Hello,

We equip coating shops and solvent stores, and we need a battery rail transfer cart for hazardous areas. It carries machine parts and tanks between bays. We expect to install about 60 a year. It is a middle-priced product: cost matters, but long stoppages cost our customers more.

The cart carries 5 t, set down centrally across the deck and spread over at least 1 m². The load's centre may lie up to 500 mm from the deck's middle along the track. We need at least 20 m/min fully loaded on level track, with smooth speed control, and 5 hours of driving on a charge. It must stop by itself before the ends of the track.

The track is laid: 18 kg/m rail with a 40 mm head, 1,100 mm between the inner faces of the heads. The deck must be flat, at least 3.3 by 1.3 m, and no more than 650 mm above the rail. The whole cart must pass a space 4.2 m long and 1.7 m wide. Apart from items meant to touch the track or its markers, nothing may hang lower than 40 mm above the rail. The empty cart must weigh under 3 t, since our crane sets it on the track.

The bays are indoors, Zone 1, gas group IIB, temperature class T4, and the IEC 60079 series applies. Charging takes place outside the hazardous area. Drivers stand clear and use a radio control, but some sites forbid radio, so a wired control must also work.

Our customers' own electricians look after the carts. They must be able to cut the power with a load on the deck, and to exchange the battery with a 500 kg hoist without lifting the cart.

Regards,
Purchasing, plant equipment

**Design reasoning**

**What the wheels and the drive must carry**

The payload weighs 49 kN and I allow 24 kN for the cart, at 2.45 t. With the load's centre 500 mm toward one axle on an 1,800 mm wheelbase, that axle takes 49 × (0.5 + 500/1,800) = 38.1 kN of payload. The cart's own weight lies slightly toward the driven end and adds 13.3 kN there. The worst wheel therefore carries 25.7 kN.

I take rolling resistance as 2% of 73 kN, about 1.5 kN. A ramp of 0.25 m/s² on 7.45 t adds 1.9 kN, so starting takes about 3.4 kN.

**Wheels inside the side girders**

One web on each side, just inside the wheels, would make a simple frame. It would leave 290 mm of deck overhanging. Under a load as wide as the deck, at 49 kPa, a 10 mm plate would see about 124 MPa there and sag 2.5 mm. I use two 8 mm webs on each side with the wheels between them. The plate then spans 218 mm, at about 17 MPa, and only 60 mm overhangs.

The webs are notched from below for the axles. At the driven axle both are cut, leaving 263 mm of height. Two such webs have a modulus of 184,000 mm³. Even if they carried the full midspan payload moment of 9 kN·m per girder, they would see 49 MPa.

Six 200 mm channels cross the frame at a pitch of 524 mm. One takes about 23 kN over 912 mm, or 2.7 kN·m. On 145,000 mm³ that is 18 MPa.

At 60 carts a year, press tools would not pay. Frame plates are laser-cut from S235, channels are sawn, and everything is welded upside down on the deck plate.

**A battery that a 500 kg hoist can lift**

The motor draws 37 A at full rating and the controls about 2 A. Five hours take 195 Ah, 78% of a 48 V, 250 Ah set of gel lead-acid cells.

All 24 cells weigh 456 kg, so one box with its steelwork would overload the hoist. It would also remove a cross beam, and doubling the hatch's span would raise its stress about fourfold. Two boxes of twelve cells, about 300 kg each, fit between the beams. Each is 447 mm wide in a clear way of 454 mm.

Two flush hatches close the deck above them, under a rubber mat whose front part rolls back. Each 10 mm hatch has four ribs, and at 49 kPa these see 46 MPa. The boxes stand on bearers with sloping horns and need no bolts.

The boxes are steel, lined with EPDM against acid. Gas leaves each lid through two hooded openings, then each bay through notches right under the deck. Three notches of 100 × 25 mm with rounded corners give about 74 cm², against the 46 cm² required by IEC 62485-3.

**One driven axle**

A 0.75 kW motor geared for 20 m/min would pull 1.9 kN continuously. That is little above an estimated resistance of 1.5 kN, and dirty rails can use up the difference. I choose 1.5 kW.

The flameproof 48 V brushless motor gives 9.55 N·m at 1,500 rpm. A bought 56.6:1 hollow-shaft reducer at 85% efficiency turns this into 460 N·m at 26.5 rpm. On 300 mm treads that is 3.1 kN at 25 m/min, and twice the pull for starting. Keying the reducer on the axle avoids an open chain. A torque arm of 520 mm takes the 920 N·m peak as 1.8 kN at a rubber bush.

The least load on the driven axle with a full deck is 24 kN. At an assumed friction of 0.15 this grips 3.6 kN, against the 3.4 kN needed. That is too close to count as shown: the grip must be measured on the track, and the starting ramp made gentler if it falls short.

The reducer also settles the wheel size. Its case reaches 100 mm below the axle. A 250 mm wheel would leave only 25 mm above the rail, while 300 mm leaves 50 mm.

**Axles, bearings and their seats**

Bearings on the driven axle sit outside the wheels, so their boxes come off the axle ends with the wheels in place. Those on the idle axle sit inside, which leaves the outer webs whole there. The price is that a wheel must come off to change an idle bearing.

The rail pushes up about 116 mm inside the driven bearing: 25.7 kN × 0.116 m = 3.0 kN·m. At the 75 mm wheel seat, less its keyway, this gives 81 MPa in 42CrMo4, before the notch effect of keyway and press fit. Each axle is two halves in a keyed shrink sleeve, so that a lathe with 1 m between centres can turn them.

The spherical roller bearings tolerate a little misalignment from welding. One on each axle locates and the other slides. Their ductile-iron boxes are sand-cast, milled and ground. Each bolts up under a 90° seat, which centres it, and shims on both faces align the axle. The wheels are cast steel, hardened, with bore and tread ground in one holding.

**Keeping ignition sources apart**

The main controls share one flameproof enclosure in the rear plate, with a hinged lid facing outward. The isolator has its own flameproof case, reached from the right side under the deck's edge, so it works with a load aboard. Both battery cables end there. With it off, the battery feeds nothing in the main enclosure.

Cables run forward through a steel conduit in the right girder, with four covered hand holes where they turn. Short cables use barrier glands.

A selector chooses radio or pendant. A two-channel safety relay cuts the drive and drops the brake if the chosen station or a stop button opens. The front socket takes the pendant or the charger, and with the charger plugged in neither station can start the cart.

At 25 m/min the controlled ramp stops the cart in 0.417²/(2 × 0.25) = 0.35 m. The track cams must therefore trip the two limit switches with at least 0.5 m of free travel left.

**Building it and reaching it later**

The frame is welded, stress-relieved and painted. Complete wheelsets go up into their seats, then the controls and cables go in. The battery boxes are filled and closed on the bench, lowered in and plugged, and the hatches and mat follow. Plugs and lid bolts are reached from above.

**Check against the brief**

- Payload 5 t, centre 500 mm off: not fully shown. The sections above bear it statically; the axles' fatigue must be worked out before release, and the whole frame still needs a load test.
- Speed 20 m/min: met, 25 m/min. Control of speed and ramps is to be tested.
- Five hours: met by calculation, 195 of 250 Ah; to be tested with aged cells.
- Stopping before the track's end: missed on oily rails, for want of track stops. On clean rails 0.35 m needed, 0.5 m asked of the track cams, which aren't in the model yet; to be tested on site.
- Deck: met, 3.7 × 1.5 m, 590 mm above the rail.
- Space: met, about 3.75 m long over the socket cap and 1.5 m wide.
- Track: met, with 5 mm between each wheel flange and the rail.
- Clearance: met, 50 mm under the reducer. Only the wheels, the limit switches' roller levers and the earthing braids hang lower, and these are meant to touch the rail or its cams.
- Mass under 3 t: met by estimate, 2.45 t; to be weighed.
- Zone 1, IIB, T4: to be tested and certified as a whole, including heat in the enclosure and the spread of battery hydrogen. The deck mat is specified only as CR rubber; it needs a dissipative grade against static sparks.
- Radio and wired control: to be tested. The cart has the receiver, selector and socket; the transmitter and pendant are separate units still to be bought.
- Isolation under load and battery exchange: met, at about 300 kg a box.
- Long stoppages: not shown; repair times must be worked out, first for an idle bearing behind its pressed-on wheel.
- Price: not costed.

Some weak spots stay open. There are no springs, so an uneven track loads one diagonal pair of wheels more, beyond the 25.7 kN above. We must ask you for the track's twist and rework the wheel and axle loads with it. Oily rails can make the driven wheels slip. In braking, that can use up the 0.5 m beyond the cams, so buffered stops must stand on both rails at each end, sized for 7.45 t at 25 m/min and meeting the end plates above the earthing braids; the 0.5 m then counts from them. The brake can hold 15 × 56.6 = 850 N·m at the axle, more than the rails' grip when the cart is empty or its load sits toward the idle axle, so an emergency stop may then slide the driven wheels. Either the brake's torque must come down, or the slide's length and wear be worked out and found harmless. Lifting slings pass the deck's edge, which could cut them, so four polyurethane sleeves, one to slip over each sling there, must be packed with every cart; they aren't in the bill of pieces yet. An earthing braid wears where it trails on the rail. A single one, once worn, would leave the frame unearthed in Zone 1, so one trails on each rail, and both must be checked at an interval set by a wear test.

The track stops are still to be designed, and the model that follows doesn't have them. The two at one end must together take 7,450 × 0.417²/2, or about 650 J. Their buffers' stroke, their hold on the 18 kg/m rail and the load on the end plates have to be worked out. Until then they hold up the cart's release.

design.py (build123d, millimetres) builds the pieces and their assembly, and ends with product, the parts list, where each made piece names the folder of its shop programs. Its other words: bodies: what moves as one, the first standing still; joins: how the copies of a body hold; joints: a tree, each at 0 in the pose drawn; holds_by: the pair that keeps a setting, or hand, or load; couples: gears, screws, belts and cables; followers: pushed along until they touch; rolls: how it runs on the floor; cables: drawn only; order: each copy with the way it comes from, and how far; show: about six seconds of the product at work; along: threaded on before the wire is fixed; pushed: stays until it is moved on; carries: the load of its use; yearly: how many are made in a year; spec: the ratings, loads, sizes and flows of such a product; drives: what moves each axis; tools: tool points with their payload; unit: two parts of one bought reducer or screw; tolerances: datums, sizes and fits that matter, by piece. Part 1 of 4:

FILE: design.py
"""Explosion-proof battery rail transfer cart for 5 t. X runs across it, Y along the track; the socket end faces -Y."""
from math import cos, radians, sin, sqrt, tan

from build123d import *


UP = (Align.CENTER, Align.CENTER, Align.MIN)
DOWN = (Align.CENTER, Align.CENTER, Align.MAX)
SIDES = (1, -1)
CLEAR = {3: 3.2, 5: 5.5, 6: 6.6, 8: 9, 10: 11, 12: 13.5}  # clearance holes for screws
DRILL_POINT = 0.182  # height of a 140 degree drill point per mm of diameter

# Deck and end plates
DECK_L, DECK_W, DECK_Z = 3700, 1500, 610
MAT_T, DECK_T = 8, 10
UNDER = DECK_Z - MAT_T - DECK_T  # underside of the deck plate
SILL = DECK_Z - 455  # lower edge of the frame
END_Y, END_W, END_T, END_CORNER = 1830, 1490, 10, 45  # END_Y: inner face
ARCH_BASE, ARCH_TOP, ARCH_H = 1000, 500, 100

# Box girders with the wheels between their webs
WEB_T, OUTER_X, INNER_X = 8, 686, 460  # middles of the webs
INNER_FACE = INNER_X - WEB_T / 2
GIRDER_X, GIRDER_W = (OUTER_X + INNER_X) / 2, OUTER_X - INNER_X - WEB_T
SOLE_T, WHEEL_GAP, SNIPE = 12, 200, 15  # bottom flanges, half of their opening at a wheel, weld passes
RIB_T, RIB_TOP, RIB_FOOT, CROWN_FOOT = 10, 55, 38, 40
RIB_PITCH, FAR_RIB_Y = 210, 815
LIFT_D, LIFT_DROP = 26, 50

# Cross beams and the grid under the deck
BEAM_H, BEAM_W, BEAM_T, BAYS = 200, 70, 8, 7
BAY = (2 * END_Y + BEAM_T) / BAYS
BEAM_YS = [-END_Y - BEAM_T + BAY * k for k in range(1, BAYS)]  # backs of the channels
STRIP_X, STRIP_H, STRIP_T = 150, 50, 8
BATTERY_BAYS = (2, 3)
STRIP_BAYS = [k for k in range(BAYS) if k not in BATTERY_BAYS]
TRAY_YS = [(BEAM_YS[k - 1] + BEAM_W + BEAM_YS[k]) / 2 for k in BATTERY_BAYS]  # middles of the clear ways between the beams

# Battery hatches: flush in the deck under the mat, each lying on two cross beams
HATCH_X, HATCH_GAP, HATCH_CORNER, HATCH_HOOK_X = 452, 2, 10, 260  # HATCH_X: half the opening
HATCH_RIB_XS = (390, 130, -130, -390)
HATCH_RIB_L, SCALLOP_L, SCALLOP_H, SCALLOP_PITCH = BAY - BEAM_W - 14, 80, 15, 180

OUTLETS, OUTLET_PITCH, OUTLET_L, OUTLET_H = 3, 130, 100, 25

# Cable ways in the right girder, with a hand hole at each place where a cable turns
CONDUIT_D, CONDUIT_T, CONDUIT_L, CONDUIT_Z, CONDUIT_PLAY = 60, 3, 2700, 490, 1
PASS_X, PASS_Z, PASS_D = 55, 550, 32  # bushed holes for the battery cables, from the girder's middle
PASS_YS = [BEAM_YS[k - 1] + 32 for k in BATTERY_BAYS]  # they enter it from the hollow of a cross beam
PORT_D, FRONT_PORT_Y = 70, -1560  # where the cables leave for the front bay
GUIDE_W, GUIDE_X = 100, STRIP_X - STRIP_T  # the plate that carries them across it
HAND_YS, HAND_Z, HAND_L, HAND_H, HAND_CORNER, HAND_LAP, HAND_T = (-1500, -400, 450, 1500), 430, 300, 200, 60, 20, 3

WHEELBASE, TREAD_D, WHEEL_W = 1800, 300, 105
FLANGE_D, FLANGE_T, FLANGE_ROOT, FLANGE_TIP, TREAD_EDGE = 340, 25, 5, 10, 3
GAUGE, RAIL_PLAY = 1100, 5
HUB_R, RIM_R, DISH_DRAFT, DISH_FILLET, DISC_Z = 62, 126, 7, 10, (24, 56)
CLAMP_HOLE, CLAMP_HOLES = CLEAR[5], 8  # through the disc, to screw the wheel down for machining
DRIVEN_Y, IDLE_Y, AXLE_Z = -WHEELBASE / 2, WHEELBASE / 2, FLANGE_D / 2
WHEEL_X = GAUGE / 2 - RAIL_PLAY - FLANGE_T  # back of the flange

# V seats and bearing boxes. Their own X and Y are square to the two faces, Z lies along the axle
SEAT_R, SEAT_T, SEAT_BEND, SEAT_TOE, BOX_W = 110, 12, 20, 165, 90
BOX_R, BOX_TOE, BOX_CROWN, BOX_NECK, BOX_DRAFT = 90, 130, 62, 70, 1
SHIM_T, FOOT_T, FOOT_STOCK, FOOT_CUT = 2, 22, 2, 20
BOX_FACE = SEAT_R - SHIM_T
BOX_TOP = (BOX_FACE + BOX_CROWN) / sqrt(2)
BOLT_V, BOLT_Z, BOLT_HOLE = 103, 27, 19  # the hole takes the pilot of a DIN 929 M16 weld nut
NUT_WINDOW = 40  # a square cut-out in the outer web at the bolts of each leg
COVER_D, COVER_T, COVER_PCD, COVER_SCREWS, COVER_START = 178, 9, 160, 6, 45
COVER_TAP, COVER_DRILL = 19, 24  # M8
TOOLING_D, TOOLING_BORE, TOOLING_DEPTH = 6.8, 14, 6  # under the covers, to screw the casting down for machining
NIPPLE_TAP = 9  # M10 x 1

# Spherical roller bearings 21313 and 22216 (ISO 15), lip seals 90 x 110 x 12 (DIN 3760)
BEARING_D, BEARING_W, DRIVEN_BORE, IDLE_BORE = 140, 33, 65, 80
SEAT_D = BEARING_D + 0.04  # G7, so that the floating bearings can slide
SEAL_D, SEAL_W, AXLE_D = 110, 12, 90
GASKET_T, RING_T, RING_BORE, END_PLAY = 0.5, 3, 124, 0.25
SPIGOT_D = BEARING_D - 0.06
SPIGOT_L = (BOX_W - BEARING_W) / 2 + GASKET_T - RING_T - END_PLAY
LOCKNUT_D, LOCKNUT_W, LOCKNUT_PITCH = 85, 16, 2  # GUK M65 x 2

SLEEVE_D, SLEEVE_L, SLEEVE_BORE, HALF_GAP = 125, 240, 80, 2
WHEEL_BORE, REDUCER_BORE = 75, 80
PRESS, BEARING_PRESS, SLIP, LEAD, ROOT = 0.09, 0.02, 0.04, 1, 0.8  # fits on diameter, lead-in, shoulder radius
TIGHT = 0.04  # interference of keys in their P9 keyways, and of plugs
RELIEF_W, RELIEF_D, THREAD_L = 4, 61.5, 19
CENTRE_D = 8  # 60 degree centres
WHEEL_KEY = (20, 12, 80, 7.5, 4.9)  # DIN 6885 A: width, height, length, depth in the shaft, depth in the hub
AXLE_KEY = (22, 14, 90, 9, 5.4)  # DIN 6885 A
MOTOR_KEY = (8, 7, 40, 4, 3.3)  # DIN 6885 A

# Shaft-mounted reducer. Its own X runs from the axle to the motor, Z along the axle
REDUCER_X, REDUCER_W, REDUCER_R, REDUCER_WALL, REDUCER_SIDE, REDUCER_HUB, TILT = 170, 180, 100, 7, 22, 10, 15
STAGES = ((14, 91), (18, 88), (50, 89))  # pitch radii of pinion and wheel, from the motor on
STAGE_ZS = ((30, 60), (66, 101), (106, 156))
SHAFT_XS = [sum(map(sum, STAGES[k:])) for k in range(4)]  # motor, layshafts, axle
RATIOS = [wheel / pinion for pinion, wheel in STAGES]
RATIO = RATIOS[0] * RATIOS[1] * RATIOS[2]
HOLLOW_D, ADAPTER_L, MESH_GAP = 100, 45, 0.2

# Flameproof brake motor with IEC 60072 flange FF165
MOTOR_FLANGE, MOTOR_PCD, MOTOR_SPIGOT, MOTOR_FLANGE_T, MOTOR_SHAFT, MOTOR_SHAFT_L = 200, 165, 130, 12, 24, 50
MOTOR_R, MOTOR_L, MOTOR_BORE_R, ROTOR_R, HOOD_L = 73, 250, 65, 38, 80
MOTOR_NM, MOTOR_RPM, EFFICIENCY = 9.55, 1500, 0.85
POWER_GLAND, HALL_GLAND, BRAKE_GLAND = (180, 0, -85), (180, 0, -125), (103, 0, -290)
RELEASE_D, RELEASE_BOSS, RELEASE_L = 16, 18, 140  # the brake's hand release, reached under the front arch
CAM_R, CAM_LIFT, PLUNGER_D, RELEASE_SWITCH = 25, 2, 4, (16, 28, 10)  # its cam, and the switch that this opens before the brake lifts
WINDING_R, WINDING_L = 58, 20  # the end windings, with one PTC thermistor to a phase

# Torque arm with its rubber bush, lug and pin
ARM_T, ARM_W, ARM_HEEL, ARM_EYE, ARM_X = 20, 140, 275, 42, 520
ARM_SCREWS = [(x, y) for x in (300, 400) for y in (50, -50)]
BUSH_D, BUSH_L, BUSH_PRESS, PIN_D, PIN_HEX, PIN_HEAD = 45, 30, 0.12, 20, 30, 10
LUG_T, LUG_R, LUG_H = 20, 35, 150
PIN_SPAN = BUSH_L + LUG_T
PIN_GRIP, PIN_THREAD, PIN_THREAD_L, PIN_RELIEF = PIN_SPAN - 2, 16, 29, (13, 3)
PIN_Y, PIN_Z = DRIVEN_Y - ARM_X * cos(radians(TILT)), AXLE_Z + ARM_X * sin(radians(TILT))
PIN_X = REDUCER_X + REDUCER_W + ARM_T / 2

# Battery: twelve 2 V cells in each of two closed Ex e boxes (IEC 60079-7, IP23), which a crane lowers through the hatches
CELL_W, CELL_L, CELL_H, CELLS, CELL_PLAY = 140, 212, 335, 6, 1.5
POST_Y, POST_D, POST_H = 66, 22, 12
LINK_W, LINK_T, FUSE_BODY = 25, 3, (46, 30, 26)
TRAY_T, TRAY_BEND, TRAY_Z, TRAY_H = 4, 4, 115, 390
LINER_T, LINING_T, BEAD_ROOM = 5, 2, 6  # bonded rubber on floor and walls: 60 and more of creepage from a pole to steel, where 35 are asked
PACKER_W, PACKER_H, PACKER_T = 50, 280, 8  # they keep an air duct open at each end of the cells
TRAY_L, TRAY_W = CELLS * CELL_W + 2 * (CELL_PLAY + PACKER_T + LINING_T), 2 * (CELL_L + CELL_PLAY + LINING_T)  # inside
TRAY_TOP, CELL_Z = TRAY_Z + TRAY_H, TRAY_Z + TRAY_T + LINER_T
CELL_TOP = CELL_Z + CELL_H
CHEEK_T, CHEEK_W, CHEEK_TOP, CHEEK_SKIRT, CHEEK_LEAD = 6, TRAY_W + 4 * TRAY_T, TRAY_TOP + 35, 30, 25
EYE_Y, EYE_Z, EYE_R = 152, TRAY_TOP + 50, 28  # for 1 t shackles, clear above the closed lid
BEARER_T, BEARER_Y, BEARER_H, BEARER_TOP, BEARER_TIP, BEARER_PLAY, NOTCH_MOUTH = 10, 140, 40, 250, 6, 3, 44
LEDGE_W, LEDGE_T, LEDGE_NOTCH, LEDGE_HOLE = 30, 6, 15, 10.5  # the hole takes the pilot of a DIN 929 M8 weld nut
LID_SEAL_W, LID_SEAL_T, LID_SEAL_GAP = 40, 10, 6.5  # the lid seats on those nuts, and squeezes its seals by 35%
LEDGE_TOP = TRAY_TOP - LID_SEAL_GAP
END_LINING_TOP = LEDGE_TOP - LEDGE_T - BEAD_ROOM
DROP_PLAY = 1.5  # at each end of lid and strap
STRAP_W, STRAP_H, STRAP_NECK, STRAP_HORN, STRAP_ROOT = 25, 20, 10, 18, 6
POST_TOP, INNER_POST, OUTER_POST = CELL_TOP + POST_H, CELL_L / 2 - POST_Y, CELL_L / 2 + POST_Y
CELL_XS = [((CELLS - 1) / 2 - k) * CELL_W for k in range(CELLS)]
BLANKET_L, BLANKET_T, BLANKET_VENT, LEAD_SLOT = 790, 3, 30, (275, 64, 16)  # the insulating cover over the links; LEAD_SLOT: x, length, width
BOX_LID_T, BOX_LID_BEND, BOX_LID_SKIRT, BOX_LID_EAR, BOX_LID_RELIEF = 2, 2, 20, 30, 3
BOX_LID_BOLT_X, BOX_LID_BOLT_Y = TRAY_L / 2 - 18, 185
DRAINS, DRAIN_PITCH, DRAIN_L, DRAIN_W = 6, 70, 50, 10  # slots in the floor under each duct: liquid leaves and air enters there, 60 cm2 a box
VENT_X, VENT_L, VENT_W, VENT_H, VENT_T = 260, 120, 60, 15, 2  # gas leaves over the rims of two collars on the lid, 54 cm2 a box
VENT_GAP, VENT_LAP = 8, 30  # each under a cap, whose lap keeps out spray to 75 degrees from upright
CONNECTOR_Y, CONNECTOR_Z = 150, PASS_Z - TRAY_TOP - BOX_LID_T  # the socket on the lid
CONNECTOR_D, CONNECTOR_THREAD, CONNECTOR_BORE, CONNECTOR_MOUTH, CONNECTOR_FLANGE = 56, 52, 40, 45, 8
CONNECTOR_TAIL, CONNECTOR_DROP, RING_L, PLUG_L = 44, 20, 20, 115
LEAD_Z, LEAD_PITCH = TRAY_TOP - 12, 16

# Flameproof enclosure, set into the rear plate with a hinged lid. Its own Z points to the rear, toward the lid, and its Y down
CASE_Y, CASE_Z, CASE_L, CASE_W, CASE_H, CASE_T, CASE_RIM, LID_T = 1565, 332, 600, 340, 200, 12, 30, 15
RECESS_W, RECESS_TOP = 780, UNDER - STRIP_H
HANGER_W, HANGER_T, HANGER_WINDOW = 280, 12, (840, 150)
CASE_FEET = [(x, y) for x in (355, -355) for y in (110, -110)]
LID_SCREWS = [(k * (CASE_L + CASE_RIM) / 4, s * (CASE_W + CASE_RIM) / 2) for k in range(-2, 3) for s in SIDES] + [(s * (CASE_L + CASE_RIM) / 2, 0) for s in SIDES]
HINGE_X, HINGE_YS, KNUCKLE_D, KNUCKLE_L = CASE_L / 2 + CASE_RIM + 18, (-60, 60), 24, 20
PANEL_L, PANEL_W, PANEL_T, PANEL_Z = 560, 300, 6, 24
PANEL_SCREWS = [(x, y) for x in (265, -265) for y in (135, -135)]
PANEL_TOP, MODULE_FOOT = PANEL_Z + PANEL_T, 5
MODULES = {  # place on the panel, screw holes, height of the terminals
    "Terminal block": ((80, -108), [(0, 33), (0, -33)], 40),
    "Main fuse": ((-50, -128), [(53, 0), (-53, 0)], 40),
    "Charge fuse": ((-175, 120), [(43, 0), (-43, 0)], 40),
    "Control fuse": ((-190, -128), [(43, 0), (-43, 0)], 40),
    "Safety relay": ((-135, 38), [(0, 53), (0, -53)], 100),
    "Thermistor relay": ((-195, 38), [(0, 53), (0, -53)], 100),
    "Contactor": ((-45, -65), [(38, 0), (-38, 0)], 70),
    "Charge contactor": ((-45, 110), [(38, 0), (-38, 0)], 70),
    "Precharge resistor": ((-45, -10), [(33, 0), (-33, 0)], 28),
    "Motor controller": ((80, 40), [(x, y) for x in (60, -60) for y in (95, -95)], 58),
    "Converter": ((-195, -65), [(53, 0), (-53, 0)], 38),
    "Radio receiver": ((200, -108), [(43, 0), (-43, 0)], 38),
}
# Each control on the lid has a certified bush in an M32 x 1.5 entry, and ends behind the rear plate's face
OPERATOR_THREAD, BUSH_H, OPERATOR_H, OPERATOR_BACK, OPERATOR_BLOCK, OPERATOR_Y = 32, 20, 55, 55, 28, -95
OPERATORS = {"rear alarm": (-55, OPERATOR_Y), "rear stop": (165, OPERATOR_Y), "selector": (55, OPERATOR_Y), "gauge": (-165, OPERATOR_Y)}
# Two staggered rows of glands face the right girder, with 34 and more free round each for the spanner
SMALL_GLANDS, SMALL_ROW, SMALL_PITCH = ("antenna", "hall", "brake", "front alarm", "front limit", "side station"), 85, 56
LARGE_GLANDS, LARGE_ROW, LARGE_PITCH = ("battery", "motor", "socket"), 140, 62
GLAND_L, LEFT_GLAND = 30, (135, 125)
CONTROL_CABLE = 7  # the sheath of each cable in an M20 gland, whose seal closes on it
GLAND_PORT, GLAND_PORT_Y = (150, 300, 25), CASE_Y + (SMALL_ROW + LARGE_ROW) / 2  # their opening in the inner web: length, height, corner

# The isolator has a flameproof case of its own ahead of the enclosure, as deep as that one, behind a window in the right web.
# Its own X points to the rear, its Y up
SWITCH_AT, SWITCH_WINDOW = (60, 330), (330, 220, 25)  # y and z; length, height, corner
SWITCH_CASE_L, SWITCH_CASE_W, SWITCH_RIM = 200, 160, 20
SWITCH_FEET = [(x, y) for x in (140, -140) for y in (65, -65)]
SWITCH_LID_SCREWS = [(a * (SWITCH_CASE_L + SWITCH_RIM) / 2, b * (SWITCH_CASE_W + SWITCH_RIM) / 2) for a in (1, 0, -1) for b in (1, 0, -1) if a or b]
SWITCH_GLANDS = {"rear battery": (-1, 35), "front battery": (-1, -35), "enclosure": (1, 0)}  # which end, y
UNITS = MODULES | {"Isolator": ((0, 0), [(53, 0), (-53, 0)], 70)}
SHAFT_D, FORK_D, FORK_SLOT, FORK_Z = 12, 29, 12, (-54, -30)  # the isolator's operator, with a flame path of 35
SWITCH_HUB_D, SWITCH_HUB_L, BLADE_L, BLADE_T, BLADE_Z = 18, 22, 40, 8, (55, 75)  # the fork has 2 to spare on each side of the switch's blade

# Relay board with its pluggable terminals, pitch 3.81. Its length lies along the panel's Y
BOARD_AT, BOARD_L, BOARD_W, BOARD_T, STANDOFF_H = (220, 30), 190, 110, 1.6, 10
BOARD_SCREWS = [(x, y) for x in (89, 0, -89) for y in (49, -49)]
BOARD_TOP = PANEL_TOP + STANDOFF_H + BOARD_T
PLUG_PITCH, HEADER_H, PLUG_H = 3.81, 9.2, 20
HEADERS = {  # poles, x, y
    "front alarm": (2, -15, 45), "cap link": (2, 14, 45), "front limit": (2, 36, 45), "supply": (2, -79, -45),
    "charge interlock": (2, 30, -45), "rear limit": (2, 45, -45), "rear alarm": (2, 78, -45),
    "brake": (4, -33, 45), "contactor": (4, -14, -45), "rear stop": (4, 62, -45), "thermistor": (4, -68, 0),
    "controller": (8, -62, 45), "side station": (8, 64, 45),
    "safety": (12, -58, 25), "pendant": (12, 26, 25), "selector": (12, 10, -25), "radio": (12, -48, -45),
}
HEADER_SIZES = {2: "Small", 4: "Middle", 8: "Large", 12: "Long"}

# Socket on the front plate
SOCKET_X, SOCKET_Z, SOCKET_SQUARE, SOCKET_T, SOCKET_SCREWS = 264, 484, 80, 6, 64
SOCKET_NECK, CAP_D, CAP_Z, CAP_L, CAP_TAB, CHAIN_DROP = 74, 84, 22, 32, 38, 142
SOCKET_HOLE, SOCKET_THREAD, SOCKET_BACK, SOCKET_TAIL, SOCKET_ENTRY = 58, 72, 80, 44, 20  # the tail takes one M32 gland
SOCKET_BORE, SOCKET_DEPTH, SOCKET_KEY, CONTACT_PCD, CONTACT_D = 60, 26, 5, 44, 3

# Fittings on the right side, within the deck's overhang, and under the deck
STATION_Z, STATION_HOLE, STATION_GLAND = 440, 24, 18
STATIONS = {"side station": (-1745, 154), "antenna": (1250, 84)}  # y, and between the two screws
LIMIT_YS, LIMIT_Z, LIMIT_SCREWS, LIMIT_GLAND = (-1490, 1230), 210, [(15, 30), (-15, -30)], (0, 62, 20)  # the rollers hang lower than the bearing boxes
ALARM_Y, ALARM_Z, ALARM_PCD, ALARM_GLAND = -1700, 365, 104, (0, 75, 50)  # the front beacon shines under the arch
SHELF_W, SHELF_L, SHELF_T = 130, 195, 8
BRAID_X, BRAID_Z = GAUGE / 2 + 20, 190
BRAID_W, BRAID_T, BRAID_TOP, BRAID_BEND, BRAID_TRAIL = 25, 3, 14, 20, 60  # BRAID_TRAIL: what lies on the rail


# ---------------------------------------------------------------- sketches that several pieces share

def outline(points, plane=Plane.XY):
    """A closed outline. A third number in a point rounds that corner."""
    with BuildSketch(plane) as sketch:
        with BuildLine():
            Polyline([p[:2] for p in points], close=True)
        make_face()
        for x, y, radius in (p for p in points if len(p) == 3):
            fillet(sketch.vertices().sort_by_distance((x, y, 0))[0], radius)
    return sketch.sketch


def section(points):
    """Half the section of a round piece, as (radius, z)."""
    return outline(points, Plane.XZ)


def ring(bore, d, z0, z1, edge=0.0):
    """The section of a ring with broken edges."""
    a, b = bore / 2, d / 2
    if not edge:
        return [(a, z0), (b, z0), (b, z1), (a, z1)]
    return [(a + edge, z0), (b - edge, z0), (b, z0 + edge), (b, z1 - edge), (b - edge, z1), (a + edge, z1), (a, z1 - edge), (a, z0 + edge)]


def steps(*lengths):
    """The section of a stepped shaft from (diameter, from, to)."""
    return [(0, lengths[0][1]), *[(d / 2, z) for d, z0, z1 in lengths for z in (z0, z1)], (0, lengths[-1][2])]


def notch(y):
    """The cut-out in a web that takes a V seat."""
    apex, reach = AXLE_Z + (SEAT_R + SEAT_T) * sqrt(2), 250
    return outline([(y - reach, apex - reach), (y + reach, apex - reach), (y, apex, SEAT_BEND + SEAT_T)])


def hub_keyway(bore, key):
    width, _, _, _, depth = key
    return outline([(0, -width / 2), (bore / 2 + depth, -width / 2), (bore / 2 + depth, width / 2), (0, width / 2)])


def shaft_keyway(d, key, z):
    """The floor of a round-ended keyway on the +X side."""
    width, _, length, depth, _ = key
    with BuildSketch(Plane.YZ.offset(d / 2 - depth)) as sketch:
        with Locations((0, z)):
            SlotOverall(length, width - TIGHT, rotation=90)
    return sketch.sketch


def foot(length, width, holes):
    """The base of a bought unit, with its M5 screw holes."""
    with BuildSketch() as sketch:
        RectangleRounded(length, width, 4)
        with Locations(*holes):
            Circle(CLEAR[5] / 2, mode=Mode.SUBTRACT)
    return sketch.sketch


def polar(pcd, count, start=0):
    return [(pcd / 2 * cos(radians(start + 360 * k / count)), pcd / 2 * sin(radians(start + 360 * k / count))) for k in range(count)]


FOOT_PLANES = (Plane.YZ, Plane(origin=(0, 0, 0), x_dir=(1, 0, 0), z_dir=(0, 1, 0)))  # facing the two legs of a V seat
COVER_HOLES = polar(COVER_PCD, COVER_SCREWS, COVER_START)
TOOLING_HOLES = [hole for k, hole in enumerate(polar(COVER_PCD, COVER_SCREWS, COVER_START + 30)) if k % 3 != 1]
MOTOR_HOLES = polar(MOTOR_PCD, 4, 45)
ALARM_HOLES = polar(ALARM_PCD, 4, 45)
SOCKET_HOLES = [(a * SOCKET_SCREWS / 2, b * SOCKET_SCREWS / 2) for a in SIDES for b in SIDES]
STATION_HOLES = {name: [(0, s * pitch / 2) for s in SIDES] for name, (_, pitch) in STATIONS.items()}
HAND_HOLES = [(a * HAND_L / 2, b * HAND_H / 2) for a in SIDES for b in SIDES]
BOX_LID_HOLES = [(BOX_LID_BOLT_X, s * BOX_LID_BOLT_Y) for s in SIDES]
DISC_HOLES = polar(HUB_R + RIM_R, CLAMP_HOLES, 22.5)

# Tapped holes in the plates as (x, y, thread)
FRONT_TAPS = [(SOCKET_X + x, SOCKET_Z + z, 5) for x, z in SOCKET_HOLES]
REAR_TAPS = [(side * BRAID_X, BRAID_Z, 8) for side in SIDES]
RIGHT_WEB_TAPS = [(STATIONS[name][0], STATION_Z + z, 5) for name, holes in STATION_HOLES.items() for _, z in holes]
RIGHT_WEB_TAPS += [(y + a, HAND_Z + b, 5) for y in HAND_YS for a, b in HAND_HOLES]
RIGHT_INNER_TAPS, LEFT_INNER_TAPS = ([(y - side * a, LIMIT_Z + b, 5) for a, b in LIMIT_SCREWS] for side, y in zip(SIDES, LIMIT_YS))
RIGHT_INNER_TAPS += [(SWITCH_AT[0] + x, SWITCH_AT[1] + y, 8) for x, y in SWITCH_FEET]
HANGER_TAPS = [(x, y, 12) for x, y in CASE_FEET]
SHELF_TAPS = [(x, y, 6) for x, y in ALARM_HOLES]
PANEL_TAPS = [(at[0] + x, at[1] + y, 5) for at, holes, _ in MODULES.values() for x, y in holes] + [(BOARD_AT[0] - y, BOARD_AT[1] + x, 3) for x, y in BOARD_SCREWS]


def tapped(holes):
    with BuildSketch() as sketch:
        for x, y, d in holes:
            with Locations((x, y)):
                Circle(d / 2)
    return sketch.sketch


# ---------------------------------------------------------------- frame

def make_deck_mat(thickness=MAT_T):
    with BuildPart() as mat:
        with BuildSketch():
            RectangleRounded(DECK_W, DECK_L, 5)
        extrude(amount=thickness)
    return mat.part


def make_deck_plate():
    with BuildPart() as plate:
        add(make_deck_mat(DECK_T))
        with BuildSketch():  # for the hatches
            with Locations((0, sum(TRAY_YS) / 2)):
                RectangleRounded(2 * HATCH_X, len(TRAY_YS) * BAY, HATCH_CORNER)
        extrude(amount=DECK_T, mode=Mode.SUBTRACT)
    return plate.part


def make_hatch():
    """With two holes for crane hooks"""
    with BuildPart() as hatch:
        with BuildSketch():
            RectangleRounded(2 * (HATCH_X - HATCH_GAP), BAY - 2 * HATCH_GAP, HATCH_CORNER)
            with GridLocations(2 * HATCH_HOOK_X, 0, 2, 1):
                Circle(LIFT_D / 2, mode=Mode.SUBTRACT)
        extrude(amount=DECK_T)
    return hatch.part


def make_hatch_rib():
    """Its sloping ends lead the hatch in between the beams, and its scallops let gas pass"""
    x = HATCH_RIB_L / 2
    with BuildPart() as rib:
        with BuildSketch():
            add(outline([(-x, 0), (-x, -BEAM_T), (SNIPE - x, -STRIP_H), (x - SNIPE, -STRIP_H), (x, -BEAM_T), (x, 0)]))
            with GridLocations(SCALLOP_PITCH, 0, 2, 1):
                SlotOverall(SCALLOP_L, 2 * SCALLOP_H, mode=Mode.SUBTRACT)
        extrude(amount=STRIP_T)
    return rib.part


def end_outline():
    half = [(ARCH_TOP / 2, SILL + ARCH_H), (ARCH_BASE / 2, SILL), (END_W / 2 - END_CORNER, SILL), (END_W / 2, SILL + END_CORNER), (END_W / 2, UNDER)]
    return outline(half + [(-x, z) for x, z in reversed(half)])


def make_front_plate():
    with BuildPart() as plate:
        with BuildSketch():
            add(end_outline())
            with Locations((SOCKET_X, SOCKET_Z)):
                Circle(SOCKET_HOLE / 2, mode=Mode.SUBTRACT)
            add(tapped(FRONT_TAPS), mode=Mode.SUBTRACT)
        extrude(amount=END_T)
    return plate.part


def make_rear_plate():
    with BuildPart() as plate:
        with BuildSketch():
            add(end_outline())
            with Locations((0, RECESS_TOP)):  # for the enclosure
                RectangleRounded(RECESS_W, RECESS_TOP, 25, align=(Align.CENTER, Align.MAX), mode=Mode.SUBTRACT)
            add(tapped(REAR_TAPS), mode=Mode.SUBTRACT)
        extrude(amount=END_T)
    return plate.part


def web_outline():
    return outline([(-END_Y, SILL), (END_Y, SILL), (END_Y, UNDER), (-END_Y, UNDER)])


def nut_windows():
    """One over each leg of the driven axle's seat, square to it."""
    back = SEAT_R + SEAT_T
    with BuildSketch() as sketch:
        with Locations(Pos(DRIVEN_Y, AXLE_Z) * Rot(0, 0, 45)), Locations(Pos(back, -BOLT_V), Pos(-BOLT_V, back) * Rot(0, 0, 90)):
            RectangleRounded(2 * NUT_WINDOW, NUT_WINDOW, WEB_T / 2)
    return sketch.sketch


def make_left_web():
    with BuildPart() as web:
        with BuildSketch():
            add(web_outline())
            add([notch(DRIVEN_Y), nut_windows()], mode=Mode.SUBTRACT)
        extrude(amount=WEB_T)
    return web.part


def outlets():
    """Notches in a web's top edge beside each battery"""
    with BuildSketch() as sketch:
        with Locations(*[(y, UNDER) for y in TRAY_YS]), GridLocations(OUTLET_PITCH, 0, OUTLETS, 1):
            RectangleRounded(OUTLET_L, 2 * OUTLET_H, 8)
    return sketch.sketch


def make_right_web():
    with BuildPart() as web:
        add(make_left_web())
        with BuildSketch():
            with Locations(*[(y, STATION_Z) for y, _ in STATIONS.values()]):
                Circle(STATION_HOLE / 2)
            with Locations(*[(y, HAND_Z) for y in HAND_YS]):
                RectangleRounded(HAND_L, HAND_H, HAND_CORNER)
            with Locations(SWITCH_AT):
                RectangleRounded(*SWITCH_WINDOW)
            add([outlets(), tapped(RIGHT_WEB_TAPS)])
        extrude(amount=WEB_T, mode=Mode.SUBTRACT)
    return web.part


def make_hand_cover():
    """Closes a hand hole"""
    with BuildPart() as cover:
        with BuildSketch():
            RectangleRounded(HAND_L + 2 * HAND_LAP, HAND_H + 2 * HAND_LAP, HAND_LAP)
            with Locations(*HAND_HOLES):
                Circle(CLEAR[5] / 2, mode=Mode.SUBTRACT)
        extrude(amount=HAND_T)
    return cover.part


def make_inner_web(taps=LEFT_INNER_TAPS):
    """One notch takes the idle axle's seat, the other lets the driven axle pass"""
    with BuildPart() as web:
        with BuildSketch():
            add(web_outline())
            add([notch(DRIVEN_Y), notch(IDLE_Y), tapped(taps)], mode=Mode.SUBTRACT)
        extrude(amount=WEB_T)
    return web.part


def make_ported_web():
    """The right inner web, which cables and battery gas pass"""
    with BuildPart() as web:
        add(make_inner_web(RIGHT_INNER_TAPS))
        with BuildSketch():
            with Locations((FRONT_PORT_Y, CONDUIT_Z)):
                Circle(PORT_D / 2)
            with Locations(*[(y, PASS_Z) for y in PASS_YS]):
                Circle(PASS_D / 2)
            with Locations((GLAND_PORT_Y, CASE_Z)):
                RectangleRounded(*GLAND_PORT)
            add(outlets())
        extrude(amount=WEB_T, mode=Mode.SUBTRACT)
    return web.part


def make_middle_flange():
    with BuildPart() as flange:
        with BuildSketch():
            Rectangle(GIRDER_W, WHEELBASE - 2 * WHEEL_GAP)
        extrude(amount=SOLE_T)
    return flange.part


END_FLANGE_L = END_Y - IDLE_Y - WHEEL_GAP


def make_end_flange():
    with BuildPart() as flange:
        with BuildSketch():
            Rectangle(GIRDER_W, END_FLANGE_L)
            Circle(10, mode=Mode.SUBTRACT)  # drain
        extrude(amount=SOLE_T)
    return flange.part


def make_diaphragm():
    with BuildPart() as plate:
        with BuildSketch() as sketch:
            with Locations((0, SILL + SOLE_T)):
                Rectangle(GIRDER_W, UNDER - SILL - SOLE_T, align=(Align.CENTER, Align.MIN))
            chamfer(sketch.vertices(), SNIPE)
            with Locations((0, CONDUIT_Z + CONDUIT_PLAY / 2)):  # the conduit lies on the hole's floor
                Circle((CONDUIT_D + CONDUIT_PLAY) / 2, mode=Mode.SUBTRACT)
            with Locations((PASS_X, PASS_Z)):
                Circle(PASS_D / 2, mode=Mode.SUBTRACT)
        extrude(amount=WEB_T)
    return plate.part


def make_conduit():
    with BuildPart() as tube:
        with BuildSketch():
            Circle(CONDUIT_D / 2)
            Circle(CONDUIT_D / 2 - CONDUIT_T, mode=Mode.SUBTRACT)
        extrude(amount=CONDUIT_L / 2, both=True)
    return tube.part


def make_side_rib(bottom=SILL, width=RIB_FOOT):
    with BuildPart() as rib:
        extrude(outline([(0, bottom), (width, bottom), (RIB_TOP, UNDER), (0, UNDER)]), RIB_T, dir=(0, 0, 1))
    return rib.part


def make_lifting_rib():
    with BuildPart() as rib:
        add(make_side_rib())
        with Locations((RIB_TOP / 2 - 1, UNDER - LIFT_DROP, RIB_T)):
            Hole(LIFT_D / 2)
    return rib.part


def make_crown_rib():
    return make_side_rib(AXLE_Z + (SEAT_R - SEAT_BEND) * sqrt(2) + SEAT_BEND + SEAT_T, CROWN_FOOT)


def make_v_seat():
    back = SEAT_R + SEAT_T
    with BuildPart() as seat:
        extrude(outline([(SEAT_R, -SEAT_TOE), (back, -SEAT_TOE), (back, back, SEAT_BEND + SEAT_T), (-SEAT_TOE, back),
                         (-SEAT_TOE, SEAT_R), (SEAT_R, SEAT_R, SEAT_BEND)]), BOX_W / 2, both=True)
        with BuildSketch(*FOOT_PLANES):
            with Locations((-BOLT_V, BOLT_Z), (-BOLT_V, -BOLT_Z)):
                Circle(BOLT_HOLE / 2)
        extrude(amount=back, mode=Mode.SUBTRACT)
    return seat.part


def make_cross_beam():
    """A channel along X, lying on its back"""
    h = BEAM_H / 2
    with BuildPart() as beam:
        extrude(outline([(-h, 0), (h, 0), (h, BEAM_W), (h - BEAM_T, BEAM_W), (h - BEAM_T, BEAM_T), (BEAM_T - h, BEAM_T), (BEAM_T - h, BEAM_W),
                         (-h, BEAM_W)], Plane.YZ), INNER_FACE, both=True)
    return beam.part


def make_deck_strip():
    """Notched round the top flange of a cross beam"""
    length, x, y = BAY - BEAM_T, BEAM_W - BEAM_T + 2, -BEAM_T
    with BuildPart() as strip:
        extrude(outline([(0, -STRIP_H), (length, -STRIP_H), (length, 0), (x, 0), (x, y), (0, y)]), STRIP_T, dir=(0, 0, 1))
    return strip.part


def make_torque_lug():
    """Its eye is the origin; the upright edge is welded to the back of the first cross beam"""
    x, y = BEAM_YS[0] - PIN_Y, UNDER - BEAM_H + 10 - PIN_Z
    with BuildPart() as lug:
        extrude(outline([(x, y), (x, y + LUG_H), (x - 30, y + LUG_H), (-LUG_R, 10, LUG_R), (-LUG_R, -LUG_R, LUG_R - 5), (LUG_R - 10, -LUG_R, LUG_R - 5)]),
                LUG_T, dir=(0, 0, 1))
        with Locations((0, 0, LUG_T)):
            Hole((PIN_D + 0.4) / 2)
    return lug.part


def make_hanger():
    """One plate with all four threads for the enclosure's feet"""
    with BuildPart() as plate:
        with BuildSketch():
            Rectangle(2 * INNER_FACE, HANGER_W)
            RectangleRounded(*HANGER_WINDOW, 25, mode=Mode.SUBTRACT)
            add(tapped(HANGER_TAPS), mode=Mode.SUBTRACT)
        extrude(amount=HANGER_T)
    return plate.part


def make_battery_bearer():
    """Two carry each box; their sloping horns bring it to the middle as it is lowered"""
    pocket = TRAY_L / 2 + CHEEK_T + BEARER_PLAY
    half = [(INNER_FACE, TRAY_Z - BEARER_H, 20), (INNER_FACE, BEARER_TOP), (INNER_FACE - BEARER_TIP, BEARER_TOP), (pocket, TRAY_Z + SNIPE), (pocket, TRAY_Z, BEARER_PLAY)]
    with BuildPart() as bearer:
        extrude(outline(half + [(-x, *rest) for x, *rest in reversed(half)]), BEARER_T, dir=(0, 0, 1))
    return bearer.part


def make_cable_guide():
    """Lapped on a deck strip"""
    x, top = GUIDE_W / 2, UNDER - CONDUIT_Z - 10
    with BuildPart() as guide:
        with BuildSketch():
            add(outline([(-x, top), (-x, -x, 25), (x, -x, 25), (x, top)]))
            Circle(PORT_D / 2, mode=Mode.SUBTRACT)
        extrude(amount=STRIP_T)
    return guide.part


def make_alarm_shelf():
    x, back = SHELF_W / 2, -ALARM_Y - END_Y
    with BuildPart() as shelf:
        with BuildSketch():
            add(outline([(-x, back), (x, back), (x, back + SHELF_L, 20), (-x, back + SHELF_L, 20)]))
            add(tapped(SHELF_TAPS), mode=Mode.SUBTRACT)
        extrude(amount=SHELF_T)
    return shelf.part


# ---------------------------------------------------------------- wheelsets

def dish(face, disc, stock=0):
    """The cast hollow between hub and rim, from one face down to the disc. stock: how far the casting stands over that face."""
    slope, top = tan(radians(DISH_DRAFT)), face + (stock if face > disc else -stock)
    inward, outward = abs(face - disc) * slope, stock * slope
    return [(HUB_R - outward, top), (HUB_R + inward, disc, DISH_FILLET), (RIM_R - inward, disc, DISH_FILLET), (RIM_R + outward, top)]


def make_wheel():
    bore, tread, flange = WHEEL_BORE / 2, TREAD_D / 2, FLANGE_D / 2
    with BuildPart() as wheel:
        revolve(section([(bore, LEAD), (bore + LEAD, 0), (flange, 0, FLANGE_TIP), (flange, FLANGE_T, FLANGE_TIP), (tread, FLANGE_T, FLANGE_ROOT),
                         (tread, WHEEL_W - TREAD_EDGE), (tread - TREAD_EDGE, WHEEL_W), (bore + LEAD, WHEEL_W), (bore, WHEEL_W - LEAD)]), Axis.Z)
        revolve(section(dish(0, DISC_Z[0])), Axis.Z, mode=Mode.SUBTRACT)
        revolve(section(dish(WHEEL_W, DISC_Z[1])), Axis.Z, mode=Mode.SUBTRACT)
        extrude(hub_keyway(WHEEL_BORE, WHEEL_KEY), WHEEL_W, dir=(0, 0, 1), mode=Mode.SUBTRACT)
        with Locations(*[(x, y, DISC_Z[1]) for x, y in DISC_HOLES]):
            Hole(CLAMP_HOLE / 2)
    return wheel.part


def box_outline(stock=0):
    """The bearing box at its parting line, as cast: round below, with a foot along each face."""
    face, sole, neck = BOX_FACE + stock, BOX_FACE - FOOT_T - FOOT_STOCK, sqrt(BOX_R ** 2 - BOX_NECK ** 2)
    half = [(neck, -BOX_NECK), (sole, -BOX_NECK), (sole, -BOX_TOE), (face, -BOX_TOE), (face, BOX_CROWN - stock)]
    with BuildSketch() as sketch:
        Circle(BOX_R)
        add(outline([(0, 0), *half, *[(y, x) for x, y in reversed(half)]]))
        for x, y, radius in ((neck, -BOX_NECK, 16), (sole, -BOX_NECK, 10), (sole, -BOX_TOE, 4)):
            fillet([sketch.vertices().sort_by_distance(p)[0] for p in ((x, y, 0), (y, x, 0))], radius)
    return sketch.sketch


BOX_STOCK = 3
PAD_X, PAD_END = BOX_FACE - FOOT_T - FOOT_CUT / 2, -BOLT_V + 15  # the cutter's path that makes the pad under the bolt heads


def make_bearing_box():
    with BuildPart() as box:
        extrude(box_outline(BOX_STOCK), BOX_W / 2, both=True, taper=BOX_DRAFT)
        for plane in FOOT_PLANES:  # milled feet
            split(bisect_by=plane.offset(BOX_FACE), keep=Keep.BOTTOM)
        with BuildSketch():  # pads for the bolt heads
            SlotCenterPoint((PAD_X, -BOX_TOE), (PAD_X, PAD_END), FOOT_CUT)
            SlotCenterPoint((-BOX_TOE, PAD_X), (PAD_END, PAD_X), FOOT_CUT)
        extrude(amount=BOX_W / 2, both=True, mode=Mode.SUBTRACT)
        with BuildSketch(*[plane.offset(PAD_X) for plane in FOOT_PLANES]):
            with Locations((-BOLT_V, BOLT_Z), (-BOLT_V, -BOLT_Z)):
                Circle(BOLT_HOLE / 2)
        extrude(amount=BOX_FACE - PAD_X, mode=Mode.SUBTRACT)
        r, h = SEAT_D / 2, BOX_W / 2
        revolve(section([(0, -h), (r + LEAD, -h), (r, LEAD - h), (r, h - LEAD), (r + LEAD, h), (0, h)]), Axis.Z, mode=Mode.SUBTRACT)
        with BuildPart(mode=Mode.PRIVATE) as hole:  # M8, blind
            revolve(section([(0, h), (4, h), (4, h - COVER_TAP), (3.4, h - COVER_TAP), (3.4, h - COVER_DRILL), (0, h - COVER_DRILL - 6.8 * DRILL_POINT)]), Axis.Z)
        with Locations(*COVER_HOLES):
            add([hole.part, hole.part.mirror(Plane.XY)], mode=Mode.SUBTRACT)
        with BuildPart(mode=Mode.PRIVATE) as tooling:
            half = [(0, h), (TOOLING_BORE / 2, h), (TOOLING_BORE / 2, h - TOOLING_DEPTH), (TOOLING_D / 2, h - TOOLING_DEPTH - 0.3 * (TOOLING_BORE - TOOLING_D))]
            revolve(section(half + [(x, -z) for x, z in reversed(half)]), Axis.Z)
        with Locations(*TOOLING_HOLES):
            add(tooling.part, mode=Mode.SUBTRACT)
        with Locations(Plane(origin=(BOX_TOP / sqrt(2), BOX_TOP / sqrt(2), 0), z_dir=(1, 1, 0))):  # grease way to the bearing's groove
            CounterBoreHole(9 / 2, 10 / 2, NIPPLE_TAP, depth=BOX_TOP - r + 1)
    return box.part


COVER_RIM = [(SPIGOT_D / 2 - LEAD, -SPIGOT_L), (SPIGOT_D / 2, LEAD - SPIGOT_L), (SPIGOT_D / 2, 0), (COVER_D / 2, 0),
             (COVER_D / 2, COVER_T - 1.5), (COVER_D / 2 - 1.5, COVER_T)]  # from the spigot's mouth round to the outer face
SEAL_BACK, SEAL_LIP = COVER_T - 4, AXLE_D + 2  # the seal is pressed in from inside, against a wall
SEAL_MOUTH = SEAL_BACK - SEAL_W - LEAD
BLIND_HOLLOW = [(RING_BORE / 2, -SPIGOT_L), (RING_BORE / 2, 0, ROOT), (0, 0), (0, COVER_T)]
SEAL_HOLLOW = [(RING_BORE / 2, -SPIGOT_L), (RING_BORE / 2, SEAL_MOUTH, ROOT), (SEAL_D / 2 + LEAD / 2, SEAL_MOUTH), (SEAL_D / 2, SEAL_MOUTH + LEAD),
               (SEAL_D / 2, SEAL_BACK), (SEAL_LIP / 2, SEAL_BACK), (SEAL_LIP / 2, COVER_T)]


def make_blind_cover(hollow=BLIND_HOLLOW):
    with BuildPart() as cover:
        revolve(section([*COVER_RIM, *reversed(hollow)]), Axis.Z)
        with Locations(*[(x, y, COVER_T) for x, y in COVER_HOLES]):
            Hole(CLEAR[8] / 2, COVER_T)
    return cover.part


def make_seal_cover():
    return make_blind_cover(SEAL_HOLLOW)


def make_gasket():
    with BuildPart() as gasket:
        with BuildSketch():
            Circle(COVER_D / 2)
            Circle(BEARING_D / 2 + 1, mode=Mode.SUBTRACT)
            with Locations(*COVER_HOLES):
                Circle(CLEAR[8] / 2, mode=Mode.SUBTRACT)
        extrude(amount=GASKET_T)
    return gasket.part


def make_locating_ring():
    with BuildPart() as locating:
        with BuildSketch():
            Circle(BEARING_D / 2 - 0.2)
            Circle(RING_BORE / 2, mode=Mode.SUBTRACT)
        extrude(amount=RING_T)
    return locating.part


def make_shim():
    with BuildPart() as shim:
        with BuildSketch():
            add(outline([(x, y, 3) for x, y in ((5 - BOX_TOE, -BOX_W / 2), (BOX_CROWN, -BOX_W / 2), (BOX_CROWN, BOX_W / 2), (5 - BOX_TOE, BOX_W / 2))]))
            with Locations((-BOLT_V, BOLT_Z), (-BOLT_V, -BOLT_Z)):
                Circle(BOLT_HOLE / 2, mode=Mode.SUBTRACT)
        extrude(amount=SHIM_T)
    return shim.part


# Stations along a half axle, from the middle of the cart
WHEEL_END = WHEEL_X + WHEEL_W
REDUCER_FROM, REDUCER_TO = REDUCER_X - REDUCER_HUB, REDUCER_X + REDUCER_W + REDUCER_HUB
DRIVEN_FROM, DRIVEN_TO = OUTER_X - BEARING_W / 2, OUTER_X + BEARING_W / 2
IDLE_FROM, IDLE_TO = INNER_X - BEARING_W / 2, INNER_X + BEARING_W / 2
SPIGOT = (SLEEVE_BORE + PRESS, HALF_GAP, SLEEVE_L / 2)
OUTBOARD = [(WHEEL_BORE + PRESS, WHEEL_X, WHEEL_END - 0.5), (DRIVEN_BORE + BEARING_PRESS, WHEEL_END - 0.5, DRIVEN_TO - RELIEF_W), (DRIVEN_BORE, DRIVEN_TO - RELIEF_W, DRIVEN_TO + THREAD_L)]
DRIVE_HALF = [SPIGOT, (AXLE_D, SLEEVE_L / 2, REDUCER_FROM), (REDUCER_BORE - SLIP, REDUCER_FROM, WHEEL_X), *OUTBOARD]  # (diameter, from, to)
PLAIN_HALF = [SPIGOT, (AXLE_D, SLEEVE_L / 2, WHEEL_X), *OUTBOARD]

IDLE_HALF = [SPIGOT, (AXLE_D, SLEEVE_L / 2, IDLE_FROM), (IDLE_BORE + BEARING_PRESS, IDLE_FROM, WHEEL_X - 0.5), (WHEEL_BORE + PRESS, WHEEL_X - 0.5, WHEEL_END)]
SLEEVE_KEYWAY = (SLEEVE_BORE, AXLE_KEY, SLEEVE_L / 4)  # (diameter, key, middle)
WHEEL_KEYWAY = (WHEEL_BORE, WHEEL_KEY, WHEEL_X + WHEEL_W / 2)
REDUCER_KEYWAY = (REDUCER_BORE, AXLE_KEY, REDUCER_X + REDUCER_W / 2)


def axle_flank(lengths):
    """The outside of a half axle: a lead-in on each step, and a radius in each shoulder."""
    (d, z, _), (last, _, end) = lengths[0], lengths[-1]
    points = [(d / 2 - LEAD, z), (d / 2, z + LEAD)]
    for (d0, _, z), (d1, _, _) in zip(lengths, lengths[1:]):
        if d1 - d0 > 1:
            points += [(d0 / 2, z, ROOT), (d1 / 2 - LEAD, z), (d1 / 2, z + LEAD)]
        elif d0 - d1 > 1:
            points += [(d0 / 2, z - LEAD / 2), (d0 / 2 - LEAD / 2, z), (d1 / 2, z, ROOT)]
        else:
            points += [(d0 / 2, z), (d1 / 2, z + RELIEF_W)]
    return points + [(last / 2, end - 1.5), (last / 2 - 1.5, end)]


def half_axle(lengths, keyways):
    start, end, cone = lengths[0][1], lengths[-1][2], CENTRE_D / 2 / tan(radians(30))
    with BuildPart() as axle:
        revolve(section([(0, start + cone), (CENTRE_D / 2, start), *axle_flank(lengths), (CENTRE_D / 2, end), (0, end - cone)]), Axis.Z)
        if lengths[-1][0] == DRIVEN_BORE:  # relief behind the lock nut's thread
            revolve(section(ring(RELIEF_D, AXLE_D, DRIVEN_TO - RELIEF_W, DRIVEN_TO)), Axis.Z, mode=Mode.SUBTRACT)
        for d, key, z in keyways:
            extrude(shaft_keyway(d, key, z), key[1], mode=Mode.SUBTRACT)
    return axle.part


def make_drive_half_axle():
    return half_axle(DRIVE_HALF, [SLEEVE_KEYWAY, REDUCER_KEYWAY, WHEEL_KEYWAY])


def make_plain_half_axle():
    return half_axle(PLAIN_HALF, [SLEEVE_KEYWAY, WHEEL_KEYWAY])


def make_idle_half_axle():
    return half_axle(IDLE_HALF, [SLEEVE_KEYWAY, WHEEL_KEYWAY])


def make_axle_sleeve():
    with BuildPart() as sleeve:
        revolve(section(ring(SLEEVE_BORE, SLEEVE_D, -SLEEVE_L / 2, SLEEVE_L / 2, LEAD)), Axis.Z)
        extrude(hub_keyway(SLEEVE_BORE, AXLE_KEY), SLEEVE_L / 2, both=True, mode=Mode.SUBTRACT)
    return sleeve.part


# Spacers as (bore, outside, length); the lip seals run on the first two
DRIVEN_SPACER = (DRIVEN_BORE + 0.1, AXLE_D, DRIVEN_FROM - WHEEL_END)
IDLE_SPACER = (IDLE_BORE + 0.1, AXLE_D, WHEEL_X - IDLE_TO)
REDUCER_SPACER = (REDUCER_BORE + 0.2, AXLE_D + 4, WHEEL_X - REDUCER_TO - 0.2)


def spacer(bore, d, length):
    with BuildPart() as bush:
        revolve(section(ring(bore, d, 0, length, LEAD)), Axis.Z)
    return bush.part


def make_driven_spacer():
    return spacer(*DRIVEN_SPACER)


def make_idle_spacer():
    return spacer(*IDLE_SPACER)


def make_reducer_spacer():
    return spacer(*REDUCER_SPACER)


def arm_outline():
    y, knee = ARM_W / 2, ARM_SCREWS[-1][0] + 25
    return outline([(ARM_HEEL, -y, 15), (knee, -y, 30), (ARM_X + ARM_EYE, -28, 28), (ARM_X + ARM_EYE, 28, 28), (knee, y, 30), (ARM_HEEL, y, 15)])


def make_torque_arm():
    with BuildPart() as arm:
        with BuildSketch():
            add(arm_outline())
            with Locations(*ARM_SCREWS):
                Circle(CLEAR[12] / 2, mode=Mode.SUBTRACT)
        extrude(amount=ARM_T)
        with Locations((ARM_X, 0, ARM_T)):
            CounterSinkHole(BUSH_D / 2, BUSH_D / 2 + LEAD, counter_sink_angle=90)
    return arm.part


PIN_R, PIN_END = (PIN_D - 0.06) / 2, PIN_GRIP + PIN_THREAD_L
PIN_SHANK = [(PIN_R, 0), (PIN_R, PIN_GRIP - 0.5), (PIN_R - 0.5, PIN_GRIP), (PIN_THREAD / 2, PIN_GRIP), (PIN_THREAD / 2, PIN_END - 1.5), (PIN_THREAD / 2 - 1.5, PIN_END)]


def make_torque_pin():
    """A fitted bolt from hexagon bar; it clamps the bush's inner sleeve against the lug."""
    with BuildPart() as pin:
        extrude(hexagon(PIN_HEX), -PIN_HEAD)
        revolve(section([(0, 0), *PIN_SHANK, (0, PIN_END)]), Axis.Z)
        revolve(section(ring(PIN_RELIEF[0], PIN_D + 1, PIN_GRIP, PIN_GRIP + PIN_RELIEF[1])), Axis.Z, mode=Mode.SUBTRACT)
    return pin.part


# ---------------------------------------------------------------- battery boxes and panel

def drains():
    """Notches in both ends of a box's floor, which the lined cheeks close to slots."""
    with BuildSketch() as sketch:
        with GridLocations(TRAY_L - 2 * LINING_T, DRAIN_PITCH, 2, DRAINS):
            RectangleRounded(2 * DRAIN_W, DRAIN_L, 2)
    return sketch.sketch


def make_battery_tray():
    """One long wall and half the floor, along X. Two are welded into a U, which is too deep for the brake"""
    y, outer = TRAY_W / 2, TRAY_W / 2 + TRAY_T
    with BuildPart() as tray:
        extrude(outline([(0, 0), (outer, 0, TRAY_BEND + TRAY_T), (outer, TRAY_H), (y, TRAY_H), (y, TRAY_T, TRAY_BEND), (0, TRAY_T)], Plane.YZ), TRAY_L / 2, both=True)
        extrude(drains(), TRAY_T, mode=Mode.SUBTRACT)
    return tray.part


def make_battery_cheek():
    """The end wall of a battery box. Its cut corners find the way between the beams, and two flared notches find the bearers."""
    y, bottom, root, top = CHEEK_W / 2, TRAY_Z - CHEEK_SKIRT, BEARER_T / 2 + BEARER_PLAY, EYE_Z + EYE_R
    flank = [(NOTCH_MOUTH / 2, bottom), (root, TRAY_Z - BEARER_T), (root, TRAY_Z)]
    half = [*[(BEARER_Y - a, z) for a, z in flank], *[(BEARER_Y + a, z) for a, z in reversed(flank)], (y - CHEEK_LEAD, bottom), (y, bottom + CHEEK_LEAD),
            (y, CHEEK_TOP), (EYE_Y + EYE_R, top, 20), (EYE_Y - EYE_R, top, 20), (2 * EYE_Y - y, CHEEK_TOP)]
    with BuildPart() as cheek:
        with BuildSketch():
            add(outline(half + [(-a, *rest) for a, *rest in reversed(half)]))
            with Locations(*[(s * EYE_Y, EYE_Z) for s in SIDES]):
                Circle(LIFT_D / 2, mode=Mode.SUBTRACT)
        extrude(amount=CHEEK_T)
    return cheek.part


def make_lid_ledge():
    """Welded across each end of a box. It carries the lid's nuts and seal, and its notch guides the strap."""
    with BuildPart() as ledge:
        with BuildSketch():
            with Locations((TRAY_L / 2 - LEDGE_W, 0)):
                Rectangle(LEDGE_W, TRAY_W, align=(Align.MIN, Align.CENTER))
                RectangleRounded(2 * LEDGE_NOTCH, STRAP_W + 2 * DROP_PLAY, 1, mode=Mode.SUBTRACT)
            with Locations(*BOX_LID_HOLES):
                Circle(LEDGE_HOLE / 2, mode=Mode.SUBTRACT)
        extrude(amount=LEDGE_T)
    return ledge.part


def make_lid_seal():
    """Closed-cell EPDM sponge under each end of the lid. It also presses the strap down, on cells up to 2 higher or lower."""
    with BuildPart() as seal:
        with BuildSketch():
            with Locations((TRAY_L / 2, 0)):
                RectangleRounded(LID_SEAL_W, TRAY_W, 1, align=(Align.MAX, Align.CENTER))
            with Locations(*BOX_LID_HOLES):
                Circle(9, mode=Mode.SUBTRACT)
        extrude(amount=LID_SEAL_T)
    return seal.part


BOX_LID_X, BOX_LID_Y = TRAY_L / 2 - DROP_PLAY - BOX_LID_BEND - BOX_LID_T, TRAY_W / 2 + TRAY_T  # where its bends begin


def box_lid_top():
    with BuildSketch() as sketch:
        Rectangle(2 * BOX_LID_X, 2 * BOX_LID_Y)
        with GridLocations(2 * VENT_X, 0, 2, 1):  # inside the collars
            RectangleRounded(VENT_L - 4 * VENT_T, VENT_W - 4 * VENT_T, VENT_T, mode=Mode.SUBTRACT)
        with GridLocations(2 * BOX_LID_BOLT_X, 2 * BOX_LID_BOLT_Y, 2, 2):
            SlotCenterToCenter(2 * DROP_PLAY, CLEAR[8], mode=Mode.SUBTRACT)
        with Locations((0, CONNECTOR_Y)):
            Circle(CONNECTOR_TAIL / 2 + 0.5, mode=Mode.SUBTRACT)
            with Locations(*SOCKET_HOLES):
                Circle(CLEAR[5] / 2, mode=Mode.SUBTRACT)
    return sketch.sketch


def make_battery_lid():
    """Its skirts lap the long walls; its ends are bent up to stiffen them, and bolted down on the ledges."""
    t, r, x, y = BOX_LID_T, BOX_LID_BEND, TRAY_L / 2 - DROP_PLAY, BOX_LID_Y + BOX_LID_BEND
    with BuildPart() as lid:
        extrude(box_lid_top(), t)
        for s in SIDES:
            skirt = [(y - r - t, 0), (y, 0, r), (y, t - BOX_LID_SKIRT), (y + t, t - BOX_LID_SKIRT), (y + t, t, r + t), (y - r - t, t)]
            ear = [(x - r - 2 * t, 0), (x, 0, r + t), (x, BOX_LID_EAR), (x - t, BOX_LID_EAR), (x - t, t, r), (x - r - 2 * t, t)]
            extrude(outline([(s * a, *rest) for a, *rest in skirt], Plane.YZ), BOX_LID_X - BOX_LID_RELIEF, both=True)
            extrude(outline([(s * a, *rest) for a, *rest in ear], Plane.XZ), BOX_LID_Y - BOX_LID_RELIEF, both=True)
    return lid.part


def make_vent_collar():
    """A slice of box section, welded tight all round on the lid."""
    with BuildPart() as collar:
        with BuildSketch():
            RectangleRounded(VENT_L, VENT_W, 2 * VENT_T)
            RectangleRounded(VENT_L - 2 * VENT_T, VENT_W - 2 * VENT_T, VENT_T, mode=Mode.SUBTRACT)
        extrude(amount=VENT_H)
    return collar.part


VENT_CAP_L, VENT_CAP_W, VENT_CAP_H = VENT_L + 2 * VENT_LAP, VENT_W + 2 * VENT_LAP, VENT_H + VENT_GAP + VENT_T


def make_vent_cap():
    """A channel with open ends, which stands on its legs over a collar. It is built lying on its back."""
    y, t = VENT_CAP_W / 2, VENT_T
    with BuildPart() as cap:
        extrude(outline([(-y, VENT_CAP_H), (-y, 0, 2 * t), (y, 0, 2 * t), (y, VENT_CAP_H), (y - t, VENT_CAP_H), (y - t, t, t), (t - y, t, t), (t - y, VENT_CAP_H)],
                        Plane.YZ), VENT_CAP_L / 2, both=True)
    return cap.part


def make_battery_liner():
    with BuildPart() as liner:
        with BuildSketch():
            Rectangle(TRAY_L, TRAY_W - 2 * TRAY_BEND)
            add(drains(), mode=Mode.SUBTRACT)
        extrude(amount=LINER_T)
    return liner.part


def make_side_lining():
    """Covers a long wall up to the lid; its upper corners clear the ledges and seals."""
    x, step = TRAY_L / 2, TRAY_L / 2 - LID_SEAL_W
    half = [(x, CELL_Z), (x, END_LINING_TOP), (step, END_LINING_TOP, 3), (step, TRAY_TOP)]
    with BuildPart() as lining:
        extrude(outline(half + [(-a, *rest) for a, *rest in reversed(half)]), LINING_T, dir=(0, 0, 1))
    return lining.part


def make_end_lining():
    with BuildPart() as lining:
        with BuildSketch():
            with Locations((0, CELL_Z)):
                Rectangle(TRAY_W - 2 * LINING_T, END_LINING_TOP - CELL_Z, align=(Align.CENTER, Align.MIN))
        extrude(amount=LINING_T)
    return lining.part


def make_cell_packer():
    with BuildPart() as packer:
        with BuildSketch():
            RectangleRounded(PACKER_W, PACKER_H, 5)
        extrude(amount=PACKER_T)
    return packer.part


def make_cell_strap():
    """An insulating bar that holds both rows of cells down along their joint. Its horns stand in the ledges' notches, under the lid's seals;
    it dips under the fuse either way round."""
    x, top, dip = TRAY_L / 2 - LEDGE_W + LEDGE_NOTCH - DROP_PLAY, LEDGE_TOP - CELL_TOP, CELL_XS[0] - FUSE_BODY[1] / 2 - STRAP_ROOT
    half = [(x, 0), (x, top, 2), (x - STRAP_HORN, top, 2), (x - STRAP_HORN, STRAP_NECK, STRAP_ROOT), (dip, STRAP_NECK, STRAP_ROOT), (dip - STRAP_H + STRAP_NECK, STRAP_H)]
    with BuildPart() as strap:
        extrude(outline(half + [(-a, *rest) for a, *rest in reversed(half)]), STRAP_W, dir=(0, 0, 1))
    return strap.part


def link_outline(pitch):
    with BuildSketch() as sketch:
        SlotCenterToCenter(pitch, LINK_W)
        with GridLocations(pitch, 0, 2, 1):
            Circle(CLEAR[10] / 2, mode=Mode.SUBTRACT)
    return sketch.sketch
